**Background**

Builders of small assembly machines need a pneumatic two-jaw parallel gripper. It bolts to a robot's wrist or a handling axis. Users fit their own fingers to the jaws and grip small workpieces from outside. A workpiece must stay held when the air fails.

**Goals**

- Each jaw travels 2.5 mm, and both move in step.
- Closing force at 6 bar: 82 N on each jaw, 20 mm above the jaws.
- Without air: at least 35 N on both jaws together, at the same height.
- Workpiece: 0.62 kg. The fingers are lined, with friction of 0.2 or more.
- Fingers: up to 50 mm long and 0.1 kg each. Each jaw bears the closing force at that length, and a 500 N pull away from the body.
- Repeatability: 0.02 mm.
- Opening or closing takes 0.05 s at most.
- Volume: 1,500 a year.

**Constraints**

- At most 55 mm along the jaw travel, 28 mm across and 38 mm high over the jaws; at most 120 g.
- Filtered air at 4 to 6.5 bar from an outside 5/2 valve. It must open fully at 4 bar.
- 5 to 90 °C, IP40.
- Wrist: four M3 screws on 32 × 18 mm, with two 5 mm centring sleeves on a diagonal. Alternatively, the back is mounted with two M2.5 screws 32 mm apart, 20.1 mm above the base.
- Fingers: two M2.5 screws a jaw, 8 mm apart, with 4 mm centring sleeves.
- Air: M3 fittings on the front, or an adapter plate under the base with M2 ports 20 mm apart and 6.8 mm behind the centre.
- Two standard 4 mm magnetic switches must be able to report open and closed.

**Design reasoning**

### What the grip has to do

The workpiece weighs 0.62 × 9.81 = 6.1 N. At 82 N a jaw and friction of 0.2, the fingers hold 2 × 0.2 × 82 = 33 N, which leaves room for fast moves. With 35 N on both jaws they still hold 2 × 0.2 × 17.5 = 7 N, so the part stays held at rest without air. That is only 0.9 N above its weight, so on the spring alone a part in motion can fly out when the air fails. A pilot-operated check valve must therefore come in the box; it isn't in the model yet. It sits in port B's line, close to the gripper, and keeps the closing air in until the machine has stopped; pressure in port A's line unlocks it. If the hose between valve and gripper bursts, only the spring is left. For a moving part that stays open: the valve must screw straight into port B, or a guard must catch the part. The valve has a hand vent, since the jaws otherwise stay shut under pressure with the air off. It costs a little pressure and flow, and 4 bar in port A's line must unlock it, so the closing force, the stroke time and the opening at 4 bar must be tested with it.

The hardest case for the guide is 82 N at the tip of a 50 mm finger. The tip stands 56 mm above the middle of the guide, so the moment is 82 × 56 = 4.6 N·m. The 500 N pull is a second case.

### From air to two jaws in step

| Option | Result |
|---|---|
| Two pistons lying along the jaw travel | No force gain: each needs 82 / 0.6 = 137 mm² before friction. A pinion must keep them in step, and its backlash enters the centring |
| One upright piston and two bell cranks | Two pivots, and line contact in each jaw; every pin adds play |
| One upright piston and a wedge hook | One piece drives both jaws both ways, on flat faces. Chosen |

The hook has a wing on each side, which runs in a slanted T-slot of its jaw. Rising opens the jaws and falling closes them. The slant is 40° from the vertical, so the piston travels 2.5 / tan 40° = 2.98 mm.

At 50° the wedge would give only 149 N before losses in the guide, and 164 N are needed. At 30° the stroke grows to 4.33 mm. That adds height and compresses the spring further, which nearly halves the margin for opening at 4 bar.

### An oval piston beside the switches

The switch grooves take the front of the body. With the same walls, a round bore in a body 28 mm wide could be 18.8 mm across. It would close with about 156 N, which is too little. An oval uses the free length instead: 21.5 × 15.8 mm with R5.5 corners gives 314 mm² in a body of 24 mm, 25 mm over the swelling for the grooves.

A check valve alone could trap air for the power-off grip, but that grip would last only as long as the seals are tight. A spring does not leak. It sits round the rod, inside a cup of the piston:

- Rate: 81,500 × 1.4⁴ / (8 × 9.6³ × 6.75) = 6.55 N/mm.
- Closed, 17.8 mm long: 10.9 × 6.55 = 71 N.
- Open, 14.8 mm long: 91 N. It is solid at 8.75 × 1.4 = 12.25 mm.

Closing at 6 bar, air gives 294.4 × 0.6 = 177 N, the spring adds 71 N and the seals take about 15 N. That leaves 233 N. With friction of 0.13 the wedge turns it into 233 / tan 47.4° = 214 N. The guide takes about a fifth of this, so I estimate 172 N on both jaws. The check valve may hold back 0.3 bar at most: 294.4 × 0.03 = 9 N less on the piston leaves 172 × 224 / 233 = 165 N, and 164 N are needed. The spring alone leaves about 42 N.

Opening at 4 bar, 125 N of air faces 91 N of spring and about 14 N at the seals. 20 N remain at the end of the stroke.

### Keeping side thrust off the bore

If one jaw meets the work first, its wing pushes the hook sideways with about 214 N at 6 bar, and with 246 N at 6.5 bar when the jaws are still open. A short oval piston should not carry that on its seal face. A bronze bush guides the 4.96 mm rod over 10.5 mm. The mean pressure is 214 / (5 × 10.5) = 4.1 MPa; tilting raises the peak to an estimated 22 MPa, and to 26 MPa in the worst case. The piston stays 0.15 mm clear of the bore, and only its seal touches.

The bush also holds the rod seal and guides the spring. Its 11.55 h7 head in an 11.5 H7 seat is 0.014 to 0.050 mm tight. Warming by 70 °C takes about 0.005 mm of that, so the fit stays tight at 90 °C.

### Three ribs where one ledge will not fit

Each jaw slides on three trapezoidal ribs a side, 1.7 mm high and 21.4 mm long. The finger moment gives a couple of 4,600 / 14.3 = 322 N at each end, or about 6 MPa at the peak. One ledge with the same area would reach 8.6 mm from the centre. The mounting screws' counterbores already begin at 6.65 mm.

All twelve flanks of a jaw have the same play, 0.035 mm before anodising, so that the ribs share the load. The 500 N pull puts a mean of 500 / (6 × 1.4 × 21.4) = 2.8 MPa of shear into the rib roots. It acts 3.7 mm outside their middle, which doubles the shear at the outer end. The finger moment bends the ribs most: 6 × 1.7 × 0.85 × 6 / 1.4² = 27 MPa at the roots.

The T-slot is 5.4 mm wide in a core of 7 mm, which leaves walls of 0.8 mm. Quenching could distort them, so the steel is bought hard.

### Pieces at 1,500 a year

This volume carries broaches, jigs and a rubber mould. The metal bodies are cut from bar, since bore, seats and guide need machining anyway.

| Piece | Material | Process and what it asks |
|---|---|---|
| Housing | aluminium 7075-T6 | milled, guide broached from end to end, hard anodised |
| Spring cover | aluminium 7075-T6 | milled, slanted ducts drilled in a jig, hard anodised |
| Base jaws, 2 | wear steel, 450 HB | milled, ribs and T-slot broached, slot faces ground; broaching steel this hard needs a trial |
| Wedge hook | 16MnCr5 | turned, milled, case-hardened, ground; grooves wide enough for the wheel |
| Piston | aluminium 7075-T6 | milled, anodised; land, seal groove and rod socket in one set-up |
| Rod bush | phosphor bronze | turned in one chucking |
| Spring | spring steel | coiled, ends ground |
| Cover gasket | NBR | moulded, parted at half height |
| Top plate | stainless steel 304 | laser-cut, countersunk |
| Centring sleeves, 2 | 100Cr6 | turned, hardened, ground |

Bought: a quad ring for the piston, an O-ring for the rod, two disc magnets, screws, set screws, labels and, still to be added to the parts list, the check valve.

### Air and switches without loose lines

Port A leads down through the joint and under the piston; port B leads up to the cylinder's roof. The ducts are 1.4 mm across. One gasket seals the cylinder and all four ducts. The cover's raised middle stays 0.1 mm clear, so the shoulders meet and the gasket is squeezed by a set 0.4 mm.

Unused M2 ports are closed by set screws. With the adapter plate the front M3 ports need plugs too, which the parts list still lacks. Two further ports can blow purge air under the jaws. The gripper has no cable of its own; the switches bring theirs.

### Building and opening it

1. Press the bush, with its seal, into the housing from below.
2. Slide in the jaws. Lower the hook from above; its wings enter the chamfered slots and draw the jaws home.
3. From below, fit the spring, piston and piston screw while a fixture holds the spring down.
4. Fit the sleeves, the cover with its gasket, the top plate and the plugs.

To change the piston seal, shut off the air, vent both ports, port B by the check valve's hand vent, and remove the cover and the piston screw. The spring would shoot the piston out with 71 N, so the seal kit, which is still to be designed, must contain a fixture like the one for assembly. It goes on before the screw comes out, holds the piston and lets it down slowly. Thread locker seals that screw's hole and must be renewed each time. The rod seal sits behind the pressed bush, so it is much harder to reach.

### Check against the brief

The greasing interval is missing: the model below comes without one, and its release waits for the endurance test that must set it.

| Target | Verdict |
|---|---|
| 2.5 mm a jaw, in step | in step, by the one hook; travel missed by at least 0.05 / cos 40° = 0.07 mm, the wing's play on reversal. The piston must be shortened at the top by 0.08 mm or more |
| 82 N a jaw at 6 bar | to be tested; estimate 86 N, greased, or 83 N if the check valve holds back 0.3 bar |
| 35 N without air | to be tested; estimate 42 N at the closed end, where the spring is weakest |
| 0.62 kg workpiece | at rest, follows from the two forces above; if the air fails in motion, the check valve, once added, must keep the closing air in; to be tested |
| 82 N at 50 mm; 500 N pull | met in the guide: at the peak about 6 MPa on the flanks and 27 MPa of bending in the rib roots, while the housing yields at about 500 MPa and the jaws at 1,200 MPa. Not shown for the 0.8 mm walls beside the T-slot, which carry the inner part of the ribs: their bending and fatigue must be worked out before release |
| Repeatability 0.02 mm | to be tested |
| 0.05 s a stroke | to be tested; about 0.02 s at 150 mm/s |
| 55 × 28 × 38 mm | met: 50 × 25 × 34 mm |
| 120 g | met: about 100 g |
| Opens at 4 bar | to be tested, with the check valve too; 20 N are left if the seals take 14 N |
| 5 to 90 °C | bush fit met; seals and grease to be tested |
| IP40 | met by the gaps: 0.2 mm under the top plate, too narrow for the 1 mm test wire |
| Wrist, back, finger and air connections | met: M3 on 32 × 18 mm with 5 mm seats; M2.5 32 mm apart, 20.1 mm up; M2.5 8 mm apart with 4 mm seats; M3 ports in front. The M2 ports, 20 mm apart and 6.8 mm back, wait for the M3 plugs |
| Switches | to be tested; the field at the grooves is an estimated 3.1 mT at 90 °C |

Trade-offs I accept:

- Both grip forces depend on grease. With friction above 0.13 they may fall short. An endurance test must set a greasing interval that keeps both at the brief's values.
- The guide is open at both ends and has no wipers.
- The stops have no cushioning. A jaw with its finger carries only 0.5 × 0.11 × 0.126² = 0.9 mJ.
- The piston's 1.9 mm cup floor carries the whole drive at every stroke and needs an endurance test.
- The spring works at up to about 980 MPa, which calls for high-grade, preset wire. Its fatigue life and its loss of force at 90 °C must be tested.

design.py (build123d, millimetres) builds the pieces and their assembly, and ends with product, the parts list, where each made piece names the folder of its shop programs. Its other words: bodies: what moves as one, the first standing still; joins: how the copies of a body hold; joints: a tree, each at 0 in the pose drawn; stops: copies that meet at the end of a range; couples: gears, screws, belts and cables; springs: their two ends; order: each copy with the way it comes from, and how far; show: about six seconds of the product at work; stands: false if it is held, hung or bolted down; mounted: what a wall, door or bench holds; yearly: how many are made in a year; spec: the ratings, loads, sizes and flows of such a product; aside: pushed off its place meanwhile; drives: what moves each axis; tools: tool points with their payload; tolerances: datums, sizes and fits that matter, by piece.

FILE: design.py
"""Pneumatic two-jaw parallel gripper, size 40, closed by its spring when the air fails.

An oval piston draws a wedge hook down or pushes it up. The hook's wings run in slanted T-slots
of two base jaws, which slide in a three-rib guide. Drawn closed, without air.
"""
import math

from build123d import *


# ---- Body; heights count from the base
length, width, height = 50, 24, 33
block_length = 38
overhang_z = 18
leg_z = 9
upper_bevel, lower_bevel = (2.5, 1.2), (0.3, 0.3)  # upright corners, along x and y
top_chamfer = 0.4
edge_break = 0.2
lead_in = 0.3
recess_length, recess_z = 25.3, 13.2
key_length, key_z, key_break = 25, 13.1, 0.15  # raised middle of the cover; it stays clear, so that the shoulders meet the legs

# ---- Swelling on the front, with two C-slots for 4 mm magnetic switches
swell, swell_flat, swell_foot = 1, 9.4, 19
sensor_d, sensor_throat, sensor_pitch, sensor_y, sensor_top = 4.2, 3.5, 5, -11.7, 29.8

# ---- Mounting: M3 from below, M2.5 from above or from the front, 5 H7 seats for centring sleeves
mount_x, mount_y = 32, 18
mount_hole, mount_head = 2.6, 4.7
mount_head_depth = 9
mount_thread, mount_drill = 7.2, 8.2
mount_clear = 3.2
cross_z = 20.1
cross_head_depth = 14
seat_d, seat_depth = 5, 2.1
seat_core, seat_core_depth = 4.8, 2.7  # room under the reamer
sleeve_d, sleeve_length = 4.98, 4  # 5 f7, so that two sleeves take up 0.02 of pitch in each piece
end_hole_pitch, end_hole_z = 15, 23.4
end_thread, end_drill = 4, 5

# ---- Air: port A (+x) opens, port B (-x) closes
port_pitch, port_z, port_face = 22, 17.1, 7
port_thread, port_drill = 4, 4.9
direct_x, direct_y, direct_depth = 10, 6.8, 4.6  # M2 direct ports in the base, each with a flat of 7 across for the adapter's O-ring
duct_x, duct_y, duct_d = 10.1, 8.1, 1.4  # where the ducts pass the gasket
link_d, link_height, link_reach, link_drop = 8, 0.8, 2.4, 0.3  # slots from the ducts into the cylinder
plug_thread, plug_length, plug_sunk = 3.8, 3, 0.2
purge_x, purge_z = 10, 21.7
purge_y, purge_d = 2.5, 1.2  # where the purge air rises into the guide

# ---- Three-rib guide; heights count from its floor
floor_z = 24.3
jaw_width = 7
side_play = 0.06  # a side
rib_count, rib_first, rib_pitch = 3, 1.4, 2.2
rib_root, rib_height, rib_angle = 1.4, 1.7, 15
rib_play, rib_tip_play = 0.035, 0.15  # before anodising; the same on all twelve flanks, so that the ribs share the load

# ---- Jaws, closed
jaw_stroke = 2.5
jaw_step, jaw_outer = 7.75, 21.75
jaw_inner = 0.3
jaw_top = 9.7
jaw_bottom, jaw_low, rib_lead, rib_break = 0.15, 8.5, 0.6, 0.1
finger_first, finger_pitch = 10.75, 8
finger_seat, finger_seat_depth = 4, 2  # 4 H7 for the fingers' centring sleeves
finger_core, finger_core_depth = 3.8, 2.6  # room under the reamer
finger_thread, finger_drill = 6, 6.8  # M2.5

# ---- Wedge hook
wedge_angle = 40
wedge_width, wedge_neck, wedge_height = 5.2, 2.6, 5.4
wing_foot = 11.1  # where the wing's back would meet the floor
wedge_d = 21  # over the wings' turned tips
wing, lip = 2.6, 2.4  # square to the slant; slot and grooves admit the grinding wheel
wing_play, loose_play, neck_play = 0.025, 0.1, 0.2  # a side
rod_bore, rod_play = 5, 0.04
rod_tip, rod_lead_angle = 4.3, 15  # the lead-in starts 0.3 under the fitted seal's bore
pilot_d, pilot_flats, pilot_corner, pilot_length, pilot_play = 4.2, 3.6, 1, 1.6, 0.02  # centres and clocks the piston
rod_thread, rod_drill = 5, 5.8  # M2.5

# ---- Rod bush: it takes the wedge's side thrust, holds the rod seal, and seats and guides the spring
bush_seat, bush_press, bush_head = 11.5, 0.05, 2.5  # head h7 in a seat of 11.5 H7
bush_d, bush_length = 7.6, 12.5
bush_lead, bush_lead_angle = 0.4, 15
ledge, ledge_hole = 0.8, 5.2  # of the housing, over bush and seal
rod_seal_bore, rod_seal_cord, gland_d, gland_depth = 4.8, 1.5, 7.6, 1.8  # O-ring 4.8 x 1.5, squeezed by 12%

# ---- Cylinder and piston; the piston's heights count from its underside
bore_length, bore_width, bore_radius, roof_z = 21.5, 15.8, 5.5, 20.4
bore_lead, bore_lead_angle = 1.1, 20
piston_z, piston_play = 1.3, 0.15  # the bush carries the piston, and only its seal touches the bore
cup_d, cup_floor, spring_pocket = 13, 1.9, 11.4
cup_root = 0.2  # radius where the floor, which carries the whole drive, meets hub and wall; it ends outside the spring
hub_d, hub_z, rod_socket = 5.4, 3.3, 1.4
skirt_z, skirt_relief, land_z = 6.9, 1.2, 12.2
ring_z, ring_cord, ring_groove_depth, ring_groove_width = 14, 1.78, 1.55, 2  # quad ring AS568-017, stretched by 2.7%
air_way_width, air_way_depth = 12, 0.3  # lets air onto the piston at the roof
piston_hole, piston_screw_head, piston_screw_length = 2.7, 5.6, 6  # ISO 10642 M2.5 x 6
magnet_d, magnet_thick, magnet_play, magnet_pitch, magnet_y, magnet_z = 3, 1, 0.1, 8.8, -5.65, 9.5
# The spring gives 71 N closed and 91 N open, at 770 to 980 MPa; open, it is 2.6 longer than solid
spring_d, spring_wire, spring_coils, spring_free = 11, 1.4, 6.75, 28.7

# ---- Inside of the cover
pocket_play, pocket_z = 0.25, 7
well_d, well_z = 13.6, 1
cover_screw_y, cover_screw_z, cover_screw_length = 7, 3, 10  # into the legs, between the mounting holes
cover_screw_clear, cover_screw_head = 2.2, 4.1
cover_thread, cover_drill = 4.8, 5.6

# ---- Gasket: a moulded band round the cylinder with an eye at each duct, squeezed by 0.4 in the cover's groove
groove_reach, groove_width, groove_depth, eye_pocket = 1.2, 1.5, 1.4, 3.7  # reach: from the bore to the outer wall
gasket_width, gasket_thick, gasket_round, gasket_play = 1, 1.9, 0.3, 0.1
eye_d, eye_hole = 3.4, 1.6

# ---- Top plate and labels
plate_x, plate_y, plate_thick, plate_radius, plate_edge = 14, 20.5, 0.6, 2.8, 0.2
plate_screw_x, plate_screw_y = 8, 14
plate_sink = 4.2
plate_hole = 3.2  # takes the smallest head of DIN 965
plate_screw_head, plate_screw_neck, plate_screw_length = 3.8, 1.2, 5  # DIN 965 M2 x 5
plate_thread, plate_drill, plate_head_room = 5, 5.8, 3.3
label_x, label_z, label_length, label_height, label_thick = 15.2, 29.6, 9, 3.5, 0.2

# ---- Worked out
PITCH = {2: 0.4, 2.5: 0.45, 3: 0.5}  # ISO metric coarse
point_angle = 140
slant = math.radians(wedge_angle)
piston_stroke = jaw_stroke / math.tan(slant)
piston_height = roof_z - piston_stroke - piston_z
rod_d = rod_bore - rod_play
rod_length = floor_z - (piston_z + hub_z - rod_socket)
rod_lead = (rod_d - rod_tip) / 2 / math.tan(math.radians(rod_lead_angle))
bush_z = floor_z - ledge
spring_length = bush_z - bush_head - piston_z - cup_floor
channel_width = jaw_width + 2 * side_play
slot_width, slot_neck = wedge_width + 2 * loose_play, wedge_neck + 2 * neck_play
arc_x, arc_y = bore_length / 2 - bore_radius, bore_width / 2 - bore_radius
bore_flare = bore_lead * math.tan(math.radians(bore_lead_angle))
pocket_grow = pocket_play - skirt_relief
groove_z = key_z - groove_depth
swell_radius = (((swell_foot - swell_flat) / 2) ** 2 + swell**2) / (2 * swell)
plate_screw_rim = plate_screw_neck - (plate_screw_head - 2) / 2
plate_screw_z = height + plate_thick - (plate_sink - plate_screw_head) / 2 + plate_screw_rim
rib_heights = [rib_first + k * rib_pitch for k in range(rib_count)]


def corners(x, y):
    return [(-x / 2, -y / 2), (x / 2, -y / 2), (x / 2, y / 2), (-x / 2, y / 2)]


def pair(pitch, y):
    return [(-pitch / 2, y), (pitch / 2, y)]


def link_centre(x, y, grow=0):
    """Middle of the slot that leads from the oval, larger by grow, toward the duct at x, y."""
    u, v = math.copysign(arc_x, x), math.copysign(arc_y, y)
    share = (bore_radius + grow + link_reach - link_d / 2) / math.hypot(x - u, y - v)
    return (u + (x - u) * share, v + (y - v) * share)


def cover_duct(x, y, z):
    """Mouth, direction and length of the cover's duct that slants from the eye at x, y toward the direct port's place, down to height z."""
    mouth = Vector(x, y, groove_z)
    way = (Vector(math.copysign(direct_x, x), math.copysign(direct_y, y), direct_depth) - mouth).normalized()
    return mouth, way, (z - groove_z) / way.Z


mounts = corners(mount_x, mount_y)
seats = mounts[1::2]
cover_screws = corners(mount_x, cover_screw_y)
plate_screws = corners(plate_screw_x, plate_screw_y)
sensors = pair(sensor_pitch, sensor_y)
fingers = [(finger_first, 0), (finger_first + finger_pitch, 0)]
ducts_open = [(duct_x, -duct_y), (duct_x, duct_y)]
ducts_close = [(-duct_x, -duct_y), (-duct_x, duct_y)]
ducts = ducts_open + ducts_close
direct_ports = pair(2 * direct_x, direct_y)
cover_ducts = [cover_duct(*ducts_open[0], pocket_z), *(cover_duct(*duct, plug_thread) for duct in pair(2 * duct_x, duct_y))]
magnets = pair(magnet_pitch, magnet_z)
purge_risers = [(-purge_x, -purge_y), (purge_x, purge_y)]

# Faces of the body, with their normals outward; a point on them is (to the right, height), as seen from outside.
FRONT = Plane((0, -width / 2, 0), (1, 0, 0), (0, -1, 0))
BACK = Plane((0, width / 2, 0), (-1, 0, 0), (0, 1, 0))
ENDS = [Plane((s * length / 2, 0, 0), (0, s, 0), (s, 0, 0)) for s in (1, -1)]


def underside(z, x=0, y=0):
    return Plane((x, y, z), (1, 0, 0), (0, 0, -1))


def from_below(z, points):
    return [underside(z, x, y) for x, y in points]


def point_length(d):
    return d / 2 / math.tan(math.radians(point_angle / 2))


def hole(*steps, mouth=0, point=False):
    """A hole down from the origin: steps of (diameter, depth), a chamfer at the mouth, and the drill's point."""
    first, (last, depth) = steps[0][0], steps[-1]
    outline, level = [(0, 0), (first / 2 + mouth, 0)], mouth
    for d, deep in steps:
        outline += [(d / 2, -level), (d / 2, -deep)]
        level = deep
    outline.append((0, -depth - point * point_length(last)))
    with BuildPart() as tool:
        with BuildSketch(Plane.XZ):
            Polygon(*dict.fromkeys(outline), align=None)
        revolve(axis=Axis.Z)
    return tool.part


def tapped(d, thread, drill, mouth=edge_break):
    return hole((d, thread), (d - PITCH[d], drill), mouth=mouth, point=True)


def sleeve_seat():
    return hole((seat_d, seat_depth), (seat_core, seat_core_depth), mouth=edge_break)


def plan(long, bevel=None):
    """Outline of the body from above, with the swelling on its front."""
    x, y = long / 2, width / 2
    end = [(x - bevel[0], -y), (x, bevel[1] - y), (x, y - bevel[1]), (x - bevel[0], y)] if bevel else [(x, -y), (x, y)]
    with BuildSketch() as outline:
        with BuildLine():
            Line((0, -y - swell), (swell_flat / 2, -y - swell))
            RadiusArc((swell_flat / 2, -y - swell), (swell_foot / 2, -y), swell_radius)
            Polyline((swell_foot / 2, -y), *end, (0, y))
            mirror(about=Plane.YZ)
        make_face()
    return outline.sketch


def oval(grow=0):
    """Section of the cylinder, larger by grow on every side."""
    with BuildSketch() as section:
        RectangleRounded(bore_length + 2 * grow, bore_width + 2 * grow, bore_radius + grow)
    return section.sketch


def sensor_grooves():
    """Section of the two C-slots, with the flat lips at their throats."""
    with BuildSketch() as section:
        with Locations(*sensors):
            Circle(sensor_d / 2)
            Rectangle(sensor_throat, sensor_d, align=(Align.CENTER, Align.MAX))
    return section.sketch


def pilot(play=0):
    """Section of the piston's socket and, less the play, of the rod's end."""
    with BuildSketch() as section:
        Circle((pilot_d - play) / 2)
        Rectangle(2 * pilot_d, pilot_flats - play, mode=Mode.INTERSECT)
        fillet([v for v in section.vertices() if abs(v.Y) > pilot_flats / 4], pilot_corner)
    return section.sketch


def guide_outline(side, flank, tip, bottom, top):
    """Corners (y, height) of the ribbed section, with so much play at the sides, flanks and tips."""
    lean = math.radians(rib_angle)
    root, crest = jaw_width / 2 + side, jaw_width / 2 + rib_height + tip
    half = lambda y: rib_root / 2 + flank / math.cos(lean) - (y - jaw_width / 2) * math.tan(lean)
    right = [(root, bottom)]
    for z in rib_heights:
        right += [(root, z - half(root)), (crest, z - half(crest)), (crest, z + half(crest)), (root, z + half(root))]
    right.append((root, top))
    return right + [(-y, z) for y, z in reversed(right)]


def slanted(depth, z):
    """Point (x, height) on the slanted face that lies so deep under the wing's back."""
    return (wing_foot - depth / math.cos(slant) - z * math.tan(slant), z)


def band(outer, inner, low=-1, high=jaw_top + 1):
    return [slanted(inner, low), slanted(outer, low), slanted(outer, high), slanted(inner, high)]


def slot_mouths():
    """Outlines (x from, x to, width) of the T-slot's and its neck's mouths, at the foot of their chamfers."""
    hook = slanted(wing + wing_play, jaw_low - lead_in)[0]
    return [(hook, slanted(-wing_play, jaw_low)[0], slot_width), (jaw_inner - 1, hook + 1, slot_neck)]


def make_housing():
    with BuildPart() as housing:
        # Upper and lower block, and the recess for the cover
        extrude(Plane.XY.offset(overhang_z) * plan(length, upper_bevel), height - overhang_z, dir=(0, 0, 1))
        extrude(Plane.XY.offset(leg_z) * plan(block_length, lower_bevel), overhang_z - leg_z, dir=(0, 0, 1))
        with Locations((0, 0, recess_z)):
            Box(recess_length, 2 * width, recess_z, align=(Align.CENTER, Align.CENTER, Align.MAX), mode=Mode.SUBTRACT)
        chamfer(housing.edges().group_by(Axis.Z)[0], edge_break)

        # Chamfers of the long top edges; the front one runs on over the swelling
        with BuildSketch(Plane.YZ):
            edge, run = width / 2 - top_chamfer, top_chamfer + swell
            Polygon((edge, height), (edge + run, height - run), (edge + run, height), align=None)
            mirror(about=Plane.YZ)
        extrude(amount=length / 2, both=True, mode=Mode.SUBTRACT)

        # Guide
        with BuildSketch(Plane.YZ):
            with Locations((0, floor_z)):
                Polygon(*guide_outline(side_play, rib_play, rib_tip_play, 0, jaw_top), align=None)
        extrude(amount=length / 2, both=True, mode=Mode.SUBTRACT)

        # Cylinder with its lead-in, seat of the rod bush and hole for the rod
        extrude(Plane.XY.offset(recess_z) * oval(), roof_z - recess_z, mode=Mode.SUBTRACT)
        extrude(Plane.XY.offset(recess_z) * oval(bore_flare), bore_lead, taper=bore_lead_angle, mode=Mode.SUBTRACT)
        with Locations(underside(roof_z)):
            add(hole((bush_seat, bush_z - roof_z), mouth=lead_in), mode=Mode.SUBTRACT)
        with Locations((0, 0, floor_z)):
            add(hole((ledge_hole, ledge), mouth=lead_in), mode=Mode.SUBTRACT)

        # Sensor grooves, each with a round entry at its top
        extrude(sensor_grooves(), sensor_top, dir=(0, 0, 1), mode=Mode.SUBTRACT)
        with BuildPart(mode=Mode.PRIVATE) as entry:
            with BuildSketch(Plane.XZ):
                with BuildLine():
                    Polyline((0, -sensor_d / 2), (0, sensor_d), (sensor_d / 2, sensor_d), (sensor_d / 2, 0))
                    RadiusArc((sensor_d / 2, 0), (0, -sensor_d / 2), sensor_d / 2)
                make_face()
            revolve(axis=Axis.Z)
        with Locations(*[Plane((x, y, sensor_top), (0, 0, 1), (0, -1, 0)) for x, y in sensors]):
            add(entry.part, mode=Mode.SUBTRACT)

        # Mounting holes: upright, across, and in the end faces
        with Locations(*[(x, y, height) for x, y in mounts]):
            add(hole((mount_head, mount_head_depth), (mount_hole, height - leg_z - mount_thread), mouth=edge_break), mode=Mode.SUBTRACT)
        with Locations(*from_below(leg_z, mounts)):
            add(tapped(3, mount_thread, mount_drill), mode=Mode.SUBTRACT)
        with Locations(*from_below(leg_z, seats)):
            add(sleeve_seat(), mode=Mode.SUBTRACT)
        with Locations(FRONT), Locations(*pair(mount_x, cross_z)):
            add(hole((mount_head, cross_head_depth), (mount_hole, width), mouth=lead_in), mode=Mode.SUBTRACT)
        with Locations(BACK), Locations(*pair(mount_x, cross_z)):
            add(sleeve_seat(), mode=Mode.SUBTRACT)
        with Locations(*ENDS), Locations(*pair(end_hole_pitch, end_hole_z)):
            add(tapped(2.5, end_thread, end_drill), mode=Mode.SUBTRACT)

        # Threads for the top plate and the cover
        with Locations(*from_below(leg_z, cover_screws)):
            add(tapped(2, cover_thread, cover_drill), mode=Mode.SUBTRACT)
        with Locations(*[(x, y, height) for x, y in plate_screws]):
            add(tapped(2, plate_thread, plate_drill, mouth=(plate_head_room - 2) / 2), mode=Mode.SUBTRACT)

        # M3 working ports; they and the purge port are faced level with the front
        with BuildSketch(FRONT):
            with Locations(*pair(port_pitch, port_z)):
                Circle(port_face / 2)
            with Locations((-purge_x, purge_z)):
                Circle(1 + edge_break)
        extrude(amount=swell, mode=Mode.SUBTRACT)
        with Locations(FRONT), Locations(*pair(port_pitch, port_z)):
            add(tapped(3, port_thread, port_drill), mode=Mode.SUBTRACT)

        # M2 direct ports in the back, and the ducts: A down into the cover, B up to the roof
        with Locations(BACK), Locations(*pair(port_pitch, port_z)):
            add(tapped(2, plug_thread, port_drill), mode=Mode.SUBTRACT)
        with Locations(*from_below(recess_z, ducts_open)):
            add(hole((duct_d, port_z + duct_d / 2 - recess_z), point=True), mode=Mode.SUBTRACT)
        with Locations(*from_below(recess_z, ducts_close)):
            add(hole((duct_d, roof_z - 2 * link_drop - recess_z), point=True), mode=Mode.SUBTRACT)
        with BuildSketch(Plane.XY.offset(roof_z - link_drop)):
            with Locations(*[link_centre(*duct) for duct in ducts_close]):
                Circle(link_d / 2)
        extrude(amount=-link_height, mode=Mode.SUBTRACT)

        # Purge ports, which lead under the jaws
        with Locations(FRONT, BACK), Locations((-purge_x, purge_z)):
            add(tapped(2, plug_thread, port_drill), mode=Mode.SUBTRACT)
            add(hole((purge_d, width / 2 - purge_y + 1), point=True), mode=Mode.SUBTRACT)
        with Locations(*[(x, y, floor_z) for x, y in purge_risers]):
            add(hole((purge_d, floor_z - purge_z), point=True), mode=Mode.SUBTRACT)

        # Recesses for the labels
        with BuildSketch(FRONT):
            with Locations(*pair(2 * label_x, label_z)):
                SlotOverall(label_length, label_height)
        extrude(amount=-label_thick, mode=Mode.SUBTRACT)
    return housing.part


def make_cover():
    with BuildPart() as cover:
        # Block with its raised middle, and the sensor grooves
        extrude(plan(block_length, lower_bevel), leg_z, dir=(0, 0, 1))
        extrude(plan(key_length), key_z, dir=(0, 0, 1))
        chamfer(cover.edges().group_by(Axis.Z)[0], edge_break)
        chamfer(cover.edges().group_by(Axis.Z)[-1], key_break)
        extrude(sensor_grooves(), key_z, dir=(0, 0, 1), mode=Mode.SUBTRACT)

        # Room for the piston's skirt and spring cup
        extrude(Plane.XY.offset(pocket_z) * oval(pocket_grow), key_z - pocket_z, mode=Mode.SUBTRACT)
        with Locations((0, 0, pocket_z)):
            Hole(well_d / 2, pocket_z - well_z)

        # Groove for the gasket
        with BuildSketch(Plane.XY.offset(key_z)):
            add(oval(groove_reach))
            add(oval(groove_reach - groove_width), mode=Mode.SUBTRACT)
            with Locations(*ducts):
                Circle(eye_pocket / 2)
        extrude(amount=-groove_depth, mode=Mode.SUBTRACT)

        # Mounting holes with sleeve seats on both sides, and the cover's screws
        with Locations(*mounts):
            Hole(mount_clear / 2)
        with Locations(*from_below(0, seats), *[(x, y, leg_z) for x, y in seats]):
            add(sleeve_seat(), mode=Mode.SUBTRACT)
        with Locations(*from_below(0, cover_screws)):
            CounterBoreHole(cover_screw_clear / 2, cover_screw_head / 2, cover_screw_z)

        # M2 direct ports in the base with their ducts, and the slots of port A under the piston
        with Locations(*from_below(0, direct_ports)):
            add(tapped(2, plug_thread, direct_depth), mode=Mode.SUBTRACT)
        for mouth, way, deep in cover_ducts:
            with Locations(Plane(mouth - way, z_dir=-way)):
                add(hole((duct_d, deep + 1), point=True), mode=Mode.SUBTRACT)
        with BuildSketch(Plane.XY.offset(pocket_z)):
            with Locations(*[link_centre(*duct, pocket_grow) for duct in ducts_open]):
                Circle(link_d / 2)
        extrude(amount=link_height, mode=Mode.SUBTRACT)
    return cover.part


def make_jaw():
    """The right jaw; the origin lies on the guide's floor, in the middle of the gripper."""
    with BuildPart() as jaw:
        with BuildSketch(Plane.YZ.offset(jaw_inner)):
            Polygon(*guide_outline(0, 0, 0, jaw_bottom, jaw_top), align=None)
        extrude(amount=jaw_outer - jaw_inner)

        # Lead-in on flanks, core and the tips of the ribs
        chamfer(jaw.edges().group_by(Axis.X)[0], lead_in)
        crest = jaw_width / 2 + rib_height
        with BuildSketch():
            Polygon((jaw_inner, crest - rib_lead), (jaw_inner + rib_lead, crest), (jaw_inner, crest), align=None)
            mirror(about=Plane.XZ)
        extrude(amount=jaw_top, mode=Mode.SUBTRACT)

        # Step that passes under the top plate
        with Locations((jaw_step, 0, jaw_low)):
            Box(jaw_step, 2 * jaw_width, jaw_top, align=(Align.MAX, Align.CENTER, Align.MIN), mode=Mode.SUBTRACT)
        chamfer(jaw.edges().group_by(Axis.Z)[-1], edge_break)

        # Broken edges where the flanks end
        chamfer([edge for edge in jaw.edges().group_by(Axis.X)[-1] if jaw_width / 2 + 0.1 < abs(edge.center().Y) < crest - 0.1], rib_break)

        # Slanted T-slot: room for the wing, the neck and the wedge's roof
        for outer, inner, across in ((-wing_play, wing + wing_play, slot_width), (0, wing + lip + 1, slot_neck), (wing + lip, wing_foot, slot_width)):
            with BuildSketch(Plane.XZ):
                Polygon(*band(outer, inner), align=None)
            extrude(amount=across / 2, both=True, mode=Mode.SUBTRACT)

        # Chamfers that lead the wing and the neck in from above
        for start, end, across in slot_mouths():
            with BuildPart(mode=Mode.SUBTRACT) as mouth:
                with Locations(((start + end) / 2, 0, jaw_low)):
                    Box(end - start + 2 * lead_in, across + 2 * lead_in, 2 * lead_in)
                chamfer(mouth.edges().group_by(Axis.Z)[0], lead_in)

        # Finger holes
        with Locations(*[(x, y, jaw_top) for x, y in fingers]):
            add(hole((finger_seat, finger_seat_depth), (finger_core, finger_core_depth), mouth=edge_break), mode=Mode.SUBTRACT)
            add(tapped(2.5, finger_thread, finger_drill, mouth=0), mode=Mode.SUBTRACT)
    return jaw.part


def make_wedge():
    # The origin lies under the head, on the rod's axis
    with BuildPart() as wedge:
        with BuildSketch(Plane.XZ):
            Trapezoid(2 * wing_foot, wedge_height, 90 - wedge_angle, align=(Align.CENTER, Align.MIN))
        extrude(amount=wedge_width / 2, both=True)
        with BuildSketch(Plane.XZ):
            Polygon((0, 0), (wedge_d / 2 - lead_in, 0), (wedge_d / 2, lead_in), (wedge_d / 2, wedge_height), (0, wedge_height), align=None)
        revolve(axis=Axis.Z, mode=Mode.INTERSECT)

        # Grooves for the jaws' lips
        for side in (1, -1):
            with BuildSketch(Plane.XZ.offset(side * wedge_neck / 2)):
                Polygon(*band(wing, wing + lip + 2 * loose_play, high=wedge_height), align=None)
                mirror(about=Plane.YZ)
            extrude(amount=side * wedge_width, mode=Mode.SUBTRACT)

        # Lead-in under the cheeks of the wings
        for side in (1, -1):
            with BuildSketch(Plane.YZ.offset(side * slanted(wing, 2 * lead_in)[0])):
                Polygon((wedge_width / 2 - lead_in, 0), (wedge_width / 2, 0), (wedge_width / 2, lead_in), align=None)
                mirror(about=Plane.YZ)
            extrude(amount=wedge_d, dir=(side, 0, 0), mode=Mode.SUBTRACT)

        # Rod, with a lead-in for its seal, and pilot and thread for the piston
        end = pilot_length - rod_length
        with BuildSketch(Plane.XZ):
            Polygon((0, 0), (0, end), (rod_tip / 2, end), (rod_d / 2, end + rod_lead), (rod_d / 2, 0), align=None)
        revolve(axis=Axis.Z)
        extrude(Plane.XY.offset(-rod_length) * pilot(pilot_play), pilot_length, dir=(0, 0, 1))
        chamfer(wedge.edges().group_by(Axis.Z)[0], edge_break)
        with Locations(underside(-rod_length)):
            add(tapped(2.5, rod_thread, rod_drill, mouth=0), mode=Mode.SUBTRACT)
    return wedge.part


def make_bush():
    # The origin lies on top of the head
    head, lead = (bush_seat + bush_press) / 2, bush_lead * math.tan(math.radians(bush_lead_angle))
    with BuildPart() as bush:
        with BuildSketch(Plane.XZ):
            Polygon((0, 0), (0, -bush_length), (bush_d / 2 - lead_in, -bush_length), (bush_d / 2, lead_in - bush_length), (bush_d / 2, -bush_head),
                    (head, -bush_head), (head, -bush_lead), (head - lead, 0), align=None)
        revolve(axis=Axis.Z)

        # Gland of the rod seal, and the bearing
        add(hole((gland_d, gland_depth), mouth=edge_break), mode=Mode.SUBTRACT)
        with Locations((0, 0, -gland_depth)):
            add(hole((rod_bore, bush_length), mouth=edge_break), mode=Mode.SUBTRACT)
    return bush.part


def make_piston():
    # Oval piston with a cup for the spring
    with BuildPart() as piston:
        Cylinder(cup_d / 2, skirt_z, align=(Align.CENTER, Align.CENTER, Align.MIN))
        extrude(Plane.XY.offset(skirt_z) * oval(-skirt_relief), land_z - skirt_z)
        extrude(Plane.XY.offset(land_z) * oval(-piston_play), piston_height - land_z)
        chamfer(piston.edges().group_by(Axis.Z)[-1], lead_in)

        # Groove for the quad ring, and the air way across the top
        extrude(Plane.XY.offset(ring_z) * (oval(1) - oval(-ring_groove_depth)), ring_groove_width / 2, both=True, mode=Mode.SUBTRACT)
        with Locations((0, 0, piston_height)):
            Box(2 * bore_length, air_way_width, 2 * air_way_depth, mode=Mode.SUBTRACT)

        # Spring pocket round a hub, socket for the rod, screw hole and magnet pockets
        with Locations((0, 0, piston_height)):
            add(hole((spring_pocket, piston_height - cup_floor), mouth=edge_break), mode=Mode.SUBTRACT)
        Cylinder(hub_d / 2, hub_z, align=(Align.CENTER, Align.CENTER, Align.MIN))
        fillet(piston.edges().filter_by(GeomType.CIRCLE).filter_by_position(Axis.Z, cup_floor - 0.01, cup_floor + 0.01), cup_root)
        extrude(Plane.XY.offset(hub_z) * pilot(), rod_socket, dir=(0, 0, -1), mode=Mode.SUBTRACT)
        chamfer(piston.faces().filter_by(Axis.Z).filter_by_position(Axis.Z, hub_z - 0.01, hub_z + 0.01)[0].inner_wires()[0].edges(), edge_break)
        with Locations(underside(0)):
            CounterSinkHole(piston_hole / 2, piston_screw_head / 2, hub_z, 90)
        with BuildSketch(Plane.XZ.offset(-magnet_y)):
            with Locations(*magnets):
                Circle((magnet_d + magnet_play) / 2)
        extrude(amount=bore_width, mode=Mode.SUBTRACT)
    return piston.part


def make_spring():
    # Compression spring round the bush, with closed and ground ends
    with BuildPart() as spring:
        with BuildSketch():
            Circle(spring_d / 2)
            Circle(spring_d / 2 - spring_wire, mode=Mode.SUBTRACT)
        extrude(amount=spring_length)
    return spring.part


def make_gasket():
    # Seals the cylinder and each duct; it fits either way up and either way round
    outer = groove_reach - gasket_play
    with BuildPart() as gasket:
        with BuildSketch() as outline:
            add(oval(outer))
            with Locations(*ducts):
                Circle(eye_d / 2)
            on_band = lambda v: math.isclose(math.hypot(abs(v.X) - arc_x, abs(v.Y) - arc_y), bore_radius + outer, abs_tol=0.001)
            fillet([v for v in outline.vertices() if on_band(v) and any(math.dist((v.X, v.Y), duct) < eye_d for duct in ducts)], gasket_round)
            add(oval(outer - gasket_width), mode=Mode.SUBTRACT)
            with Locations(*ducts):
                Circle(eye_hole / 2, mode=Mode.SUBTRACT)
        extrude(amount=gasket_thick / 2, both=True)
        levels = gasket.edges().group_by(Axis.Z)
        fillet(levels[0] + levels[-1], gasket_round)
    return gasket.part


def make_top_plate():
    with BuildPart() as plate:
        with BuildSketch():
            RectangleRounded(plate_x, plate_y, plate_radius)
        extrude(amount=plate_thick)
        fillet(plate.edges().group_by(Axis.Z)[-1], plate_edge)
        with Locations(*[(x, y, plate_thick) for x, y in plate_screws]):
            CounterSinkHole(plate_hole / 2, plate_sink / 2, counter_sink_angle=90)
    return plate.part


def make_sleeve():
    # Centring sleeve between housing and cover
    with BuildPart() as sleeve:
        Cylinder(sleeve_d / 2, sleeve_length, align=(Align.CENTER, Align.CENTER, Align.MIN))
        chamfer(sleeve.edges().filter_by(GeomType.CIRCLE), lead_in)
        Hole(mount_clear / 2)
    return sleeve.part


# ---- Bought parts
def make_quad_ring():
    # Quad ring 17.17 x 1.78, as it lies in the piston's oval groove
    lobe, waist = 0.4, 0.15
    middle = -ring_groove_depth + ring_cord / 2
    with BuildPart() as ring:
        with BuildSketch(Plane.YZ):
            with Locations((bore_width / 2 + middle, 0)):
                RectangleRounded(ring_cord, ring_cord, lobe)
                with PolarLocations(ring_cord / 2 - waist + 2 * lobe, 4):
                    Circle(2 * lobe, mode=Mode.SUBTRACT)
        sweep(path=oval(middle).wire())
    return ring.part


def make_rod_seal():
    # O-ring 4.8 x 1.5
    with BuildPart() as ring:
        Torus((rod_seal_bore + rod_seal_cord) / 2, rod_seal_cord / 2)
    return ring.part


def make_magnet():
    # Works the switch in the nearer sensor groove
    with BuildPart() as magnet:
        Cylinder(magnet_d / 2, magnet_thick, align=(Align.CENTER, Align.CENTER, Align.MIN))
    return magnet.part


def make_cap_screw(d, long, head, key):
    """ISO 4762"""
    with BuildPart() as screw:
        Cylinder(head / 2, d, align=(Align.CENTER, Align.CENTER, Align.MIN))
        Cylinder(d / 2, long, align=(Align.CENTER, Align.CENTER, Align.MAX))
        rims = screw.edges().filter_by(GeomType.CIRCLE).sort_by(Axis.Z)
        chamfer([rims[0], rims[-1]], d / 10)
        with BuildSketch(Plane.XY.offset(d)):
            RegularPolygon(key / 2, 6, major_radius=False)
        extrude(amount=-0.55 * d, mode=Mode.SUBTRACT)
    return screw.part


def make_piston_screw():
    """ISO 10642 M2.5 x 6; the origin lies on top of the head."""
    with BuildPart() as screw:
        Cylinder(1.25, piston_screw_length, align=(Align.CENTER, Align.CENTER, Align.MAX))
        chamfer(screw.edges().sort_by(Axis.Z)[0], 0.25)
        Cone(1.25, piston_screw_head / 2, piston_screw_head / 2 - 1.25, align=(Align.CENTER, Align.CENTER, Align.MAX))
        with BuildSketch():
            RegularPolygon(0.75, 6, major_radius=False)
        extrude(amount=-1.1, mode=Mode.SUBTRACT)
    return screw.part


def make_plug():
    """ISO 4026 M2 x 3"""
    with BuildPart() as plug:
        Cylinder(1, plug_length, align=(Align.CENTER, Align.CENTER, Align.MAX))
        chamfer(plug.edges().sort_by(Axis.Z)[0], 0.24)
        with BuildSketch():
            RegularPolygon(0.45, 6, major_radius=False)
        extrude(amount=-1.2, mode=Mode.SUBTRACT)
    return plug.part


def make_plate_screw():
    """DIN 965 M2 x 5 with a cross recess; the origin lies on top of the head."""
    with BuildPart() as screw:
        with BuildSketch(Plane.XZ):
            Polygon((0, 0), (0, -plate_screw_length), (0.8, -plate_screw_length), (1, 0.2 - plate_screw_length), (1, -plate_screw_neck),
                    (plate_screw_head / 2, -plate_screw_rim), (plate_screw_head / 2, 0), align=None)
        revolve(axis=Axis.Z)
        with BuildSketch(Plane.XZ, Plane.YZ):
            Polygon((-1.1, 0), (-0.35, -1.1), (0.35, -1.1), (1.1, 0), align=None)
        extrude(amount=0.25, both=True, mode=Mode.SUBTRACT)
    return screw.part


def make_label():
    with BuildPart() as label:
        with BuildSketch():
            SlotOverall(label_length - 2 * loose_play, label_height - 2 * loose_play)
        extrude(amount=label_thick)
    return label.part


if __name__ == "__main__":
    housing, cover, jaw, wedge, piston = make_housing(), make_cover(), make_jaw(), make_wedge(), make_piston()
    bush, spring, gasket, top_plate, sleeve = make_bush(), make_spring(), make_gasket(), make_top_plate(), make_sleeve()
    quad_ring, rod_seal, magnet, plug, label = make_quad_ring(), make_rod_seal(), make_magnet(), make_plug(), make_label()
    piston_screw, cover_screw = make_piston_screw(), make_cap_screw(2, cover_screw_length, 3.8, 1.5)
    plate_screw = make_plate_screw()
    assembly = Compound(children=[
        Location() * housing,  # Housing-1
        Location() * cover,  # Spring cover-1
        Location((0, 0, (groove_z + recess_z) / 2)) * gasket,  # Cover gasket-1
        *[Location((x, y, leg_z - sleeve_length / 2)) * sleeve for x, y in seats],  # Centring sleeve
        *[place.location * cover_screw for place in from_below(cover_screw_z, cover_screws)],  # Cover screw
        Location((0, 0, floor_z)) * jaw,  # Base jaw-1
        Location((0, 0, floor_z), (0, 0, 180)) * jaw,  # Base jaw-2
        Location((0, 0, floor_z)) * wedge,  # Wedge hook-1
        Location((0, 0, bush_z)) * bush,  # Rod bush-1
        Location((0, 0, bush_z - gland_depth / 2)) * rod_seal,  # Rod seal-1
        Location((0, 0, piston_z)) * piston,  # Piston-1
        Location((0, 0, piston_z + ring_z)) * quad_ring,  # Piston seal-1
        *[Location((x, magnet_y, piston_z + z), (90, 0, 0)) * magnet for x, z in magnets],  # Magnet
        underside(piston_z).location * piston_screw,  # Piston screw-1
        Location((0, 0, piston_z + cup_floor)) * spring,  # Spring-1
        Location((0, 0, height)) * top_plate,  # Top plate-1
        *[Location((x, y, plate_screw_z), (0, 0, 30)) * plate_screw for x, y in plate_screws],  # Plate screw
        *[face.location * Location((-purge_x, purge_z, -plug_sunk)) * plug for face in (FRONT, BACK)],  # Purge screw
        *[BACK.location * Location((x, z, -plug_sunk)) * plug for x, z in pair(port_pitch, port_z)],  # Port plug
        *[place.location * plug for place in from_below(plug_sunk, direct_ports)],  # Port plug
        *[FRONT.location * Location((x, z, -label_thick)) * label for x, z in pair(2 * label_x, label_z)],  # Label
    ])


def copies(name, count):
    return [f"{name}-{k + 1}" for k in range(count)]


# Supply: filtered air from the machine's 5/2 valve. There is no motor, cable or board in the gripper.
# Port A leads under the piston and opens; port B leads above it and closes; with both vented the spring closes.
# Closing at 6 bar: 177 N of air and 71 N of spring, less 15 N at the seals. With friction of 0.13 in wedge and guide,
# that is 172 N on both jaws together, 20 mm above them; without air 42 N.
# Opening at 4 bar: 125 N against the spring's 91 N and the seals' 14 N.
# When one jaw meets the work first, the wedge thrusts 215 N sideways into the bush: 22 MPa at most on its 10.5 mm of bearing.
bar, most_bar = 6, 6.5
piston_area = bore_length * bore_width - (4 - math.pi) * bore_radius**2
ring_area = piston_area - math.pi * rod_d**2 / 4
jaw_force, jaw_pull, finger_reach = 82, 500, 50
jaw_middle = finger_first + finger_pitch / 2
drawn_out = wedge_d / 2

product = {
    "name": "Pneumatic two-jaw parallel gripper, size 40, spring-closed",
    "yearly": 1500,
    "pieces": {
        "Housing": {"folder": "housing", "material": "aluminium 7075-T6", "finish": "#8a8976 anodised aluminium"},
        "Spring cover": {"folder": "spring_cover", "material": "aluminium 7075-T6", "finish": "#908f76 anodised aluminium"},
        "Base jaw": {"folder": "base_jaw", "material": "wear steel 450 HB", "finish": "blackened steel"},
        "Wedge hook": {"folder": "wedge_hook", "material": "case-hardening steel 16MnCr5", "finish": "steel"},
        "Piston": {"folder": "piston", "material": "aluminium 7075-T6", "finish": "anodised aluminium"},
        "Rod bush": {"folder": "rod_bush", "material": "phosphor bronze", "finish": "bronze"},
        "Spring": {"folder": "spring", "material": "spring steel", "finish": "steel"},
        "Cover gasket": {"folder": "cover_gasket", "material": "rubber NBR", "finish": "black rubber"},
        "Top plate": {"folder": "top_plate", "material": "stainless steel 304", "finish": "stainless steel"},
        "Centring sleeve": {"folder": "centring_sleeve", "material": "bearing steel 100Cr6", "finish": "steel"},
        "Piston seal": {"bought": "quad ring seal AS568-017, 17.17 x 1.78, NBR 70", "material": "rubber NBR", "finish": "black rubber", "grams": 0.2},
        "Rod seal": {"bought": "ORING 4.8x1.5", "material": "rubber NBR"},
        # Both magnets are glued in with the north pole outward
        "Magnet": {"bought": "disc magnet 3 x 1, NdFeB N45SH, 150 C", "material": "NdFeB", "finish": "chrome", "grams": 0.05},
        "Piston screw": {"bought": "ISO10642 M2.5x6", "finish": "blackened steel"},
        "Cover screw": {"bought": "ISO4762 M2x10", "finish": "blackened steel"},
        "Plate screw": {"bought": "countersunk screw DIN 965 M2x5, cross recess, A2", "material": "stainless steel 304", "finish": "stainless steel", "grams": 0.15,
                        "threads": [{"male": True, "d": 2, "pitch": PITCH[2], "from": [0, 0, -plate_screw_neck], "to": [0, 0, -plate_screw_length]}]},
        "Purge screw": {"bought": "ISO4026 M2x3", "finish": "blackened steel"},
        "Port plug": {"bought": "ISO4026 M2x3", "finish": "blackened steel"},
        "Label": {"bought": "self-adhesive label 8.8 x 3.3", "material": "PET", "finish": "#2c55a5 plastic", "grams": 0.01},
    },
    "tolerances": {"Rod bush": {"features": [{"at": [(bush_seat + bush_press) / 2, 0, -bush_head / 2], "size": "h7"}]}},
    "bodies": {
        "housing": ["Housing-1"],
        "piston": ["Piston-1", "Wedge hook-1", "Piston screw-1", "Piston seal-1", *copies("Magnet", 2)],
        "right jaw": ["Base jaw-1"],
        "left jaw": ["Base jaw-2"],
    },
    "joins": [
        ["Rod bush-1", "Housing-1", "press"],  # the fit is airtight, and air and spring both push the bush onto its ledge
        *[[magnet_name, "Piston-1", "glue"] for magnet_name in copies("Magnet", 2)],
        *[[label_name, "Housing-1", "glue"] for label_name in copies("Label", 2)],
        # The rest is medium thread locker, which hand tools undo; it also seals the plugs and the piston's screw hole
        ["Piston screw-1", "Wedge hook-1", "glue"],
        ["Wedge hook-1", "Piston-1", "glue"],
        *[[screw, "Housing-1", "glue"] for screw in (*copies("Cover screw", 4), *copies("Plate screw", 4), *copies("Purge screw", 2), "Port plug-1", "Port plug-2")],
        *[[screw, "Spring cover-1", "glue"] for screw in ("Port plug-3", "Port plug-4")],
    ],
    "joints": [
        {"name": "piston", "type": "slide", "on": "housing", "moves": "piston", "at": [0, 0, roof_z], "axis": [0, 0, 1], "range": [0, piston_stroke]},
        {"name": "right jaw", "type": "slide", "on": "housing", "moves": "right jaw", "at": [finger_first, 0, floor_z + rib_heights[1]], "axis": [1, 0, 0], "range": [0, jaw_stroke]},
        {"name": "left jaw", "type": "slide", "on": "housing", "moves": "left jaw", "at": [-finger_first, 0, floor_z + rib_heights[1]], "axis": [-1, 0, 0], "range": [0, jaw_stroke]},
    ],
    "stops": [
        {"joint": "piston", "at": 0, "between": ["Wedge hook-1", "Housing-1"]},
        {"joint": "piston", "at": piston_stroke, "between": ["Piston-1", "Housing-1"]},
    ],
    "couples": [  # each wing slides in its jaw's T-slot, and both pushes and pulls
        {"follows": "right jaw", "drive": "piston", "ratio": math.tan(slant), "between": ["Base jaw-1", "Wedge hook-1"]},
        {"follows": "left jaw", "drive": "piston", "ratio": math.tan(slant), "between": ["Base jaw-2", "Wedge hook-1"]},
    ],
    "springs": [{"copy": "Spring-1", "from": ["piston", [0, 0, piston_z + cup_floor]], "to": ["housing", [0, 0, bush_z - bush_head]]}],
    "drives": [{"joint": "piston", "by": ["Housing-1", "Piston-1"], "rated": round(piston_area * bar / 10), "peak": round(piston_area * most_bar / 10), "speed": 150}],
    # The workpiece hangs between the user's fingers on both jaws; the tool point stands on one
    "tools": [{"on": "Base jaw-1", "at": [jaw_middle, 0, floor_z + jaw_top], "payload_kg": 0.62}],
    "order": [
        {"put": ["Housing-1"]},
        {"group": "bush", "steps": [
            {"put": ["Rod bush-1"]},
            {"put": ["Rod seal-1"], "from": [0, 0, 1], "travel": 5},
        ]},
        {"put": ["@bush"], "from": [0, 0, -1], "travel": 20},
        {"put": ["Base jaw-1"], "from": [1, 0, 0], "travel": 30},
        {"put": ["Base jaw-2"], "from": [-1, 0, 0], "travel": 30},
        # The jaws stand drawn out while the rod goes into its bush. A fixture's stops then set them 7 out of closed, under the raised wings;
        # these enter the chamfered slots, and the hook draws both jaws home as it sinks. The step shows only the first move
        {"put": ["Wedge hook-1"], "from": [0, 0, 1], "travel": 30, "aside": {"Base jaw-1": [drawn_out, 0, 0], "Base jaw-2": [-drawn_out, 0, 0]}},
        {"group": "piston", "steps": [
            {"put": ["Piston-1"]},
            {"put": copies("Magnet", 2), "from": [0, -1, 0], "travel": 10},
            {"put": ["Piston seal-1"], "from": [0, 0, 1], "travel": 10},
        ]},
        {"put": ["Spring-1"], "from": [0, 0, -1], "travel": 25},
        {"put": ["@piston"], "from": [0, 0, -1], "travel": 25},
        {"put": ["Piston screw-1"], "from": [0, 0, -1], "travel": 15},  # while a fixture holds the spring down
        {"put": copies("Centring sleeve", 2), "from": [0, 0, -1], "travel": 15},
        {"group": "cover", "steps": [
            {"put": ["Spring cover-1"]},
            {"put": ["Cover gasket-1"], "from": [0, 0, 1], "travel": 5},
        ]},
        {"put": ["@cover"], "from": [0, 0, -1], "travel": 20},
        {"put": copies("Cover screw", 4), "from": [0, 0, -1], "travel": 25},
        {"put": ["Top plate-1"], "from": [0, 0, 1], "travel": 10},
        {"put": copies("Plate screw", 4), "from": [0, 0, 1], "travel": 10},
        {"put": ["Port plug-3", "Port plug-4"], "from": [0, 0, -1], "travel": 10},
        {"put": ["Port plug-1", "Port plug-2", "Purge screw-2"], "from": [0, 1, 0], "travel": 10},
        {"put": ["Purge screw-1", *copies("Label", 2)], "from": [0, -1, 0], "travel": 10},
    ],
    "show": [
        {"move": {"piston": piston_stroke}, "seconds": 1.2},
        {"move": {"piston": 0}, "seconds": 1.2},
        {"move": {"piston": piston_stroke}, "seconds": 0.8},
        {"move": {"piston": piston_stroke / 3}, "seconds": 0.8},
        {"move": {"piston": piston_stroke}, "seconds": 0.8},
        {"move": {"piston": 0}, "seconds": 1.2},
    ],
    # It stands on its base, but in use four M3 screws pass through the cover and draw the housing to the wrist
    "stands": False,
    "mounted": ["Spring cover-1"],
    "spec": {
        "size": [length, width + swell, floor_z + jaw_top],
        "grams": 100,
        "ip": 40,
        "mates": [["Housing-1", "M3"], ["Base jaw-1", "M2.5"], ["Base jaw-2", "M2.5"], ["Spring cover-1", "M2"]],
        "work": [{"drive": "piston", "by": "fluid", "out": out, "travel": jaw_stroke, "newtons": jaw_force, "rated": round(ring_area * bar / 10)} for out in ("right jaw", "left jaw")],
        "loads": [
            {"in": "Housing-1", "bar": most_bar},
            {"on": "Base jaw-1", "newtons": jaw_pull, "way": [0, 0, 1], "at": [jaw_middle, 0, floor_z + jaw_top]},
            {"on": "Base jaw-2", "newtons": jaw_force, "way": [-1, 0, 0], "at": [-jaw_middle, 0, floor_z + jaw_top + finger_reach]},
        ],
        "flows": [  # each ends in its side of the cylinder, and the air leaves by the port that it came in by
            {"of": "air", "bar": bar, "in": [port_pitch / 2, 1 - width / 2, port_z], "out": [well_d / 2 + 1, 0, (pocket_z + piston_z + skirt_z) / 2], "bore": 1},
            {"of": "air", "bar": bar, "in": [-port_pitch / 2, 1 - width / 2, port_z], "out": [-well_d / 2 - 1, 0, roof_z - 1], "bore": 1},
        ],
    },
}
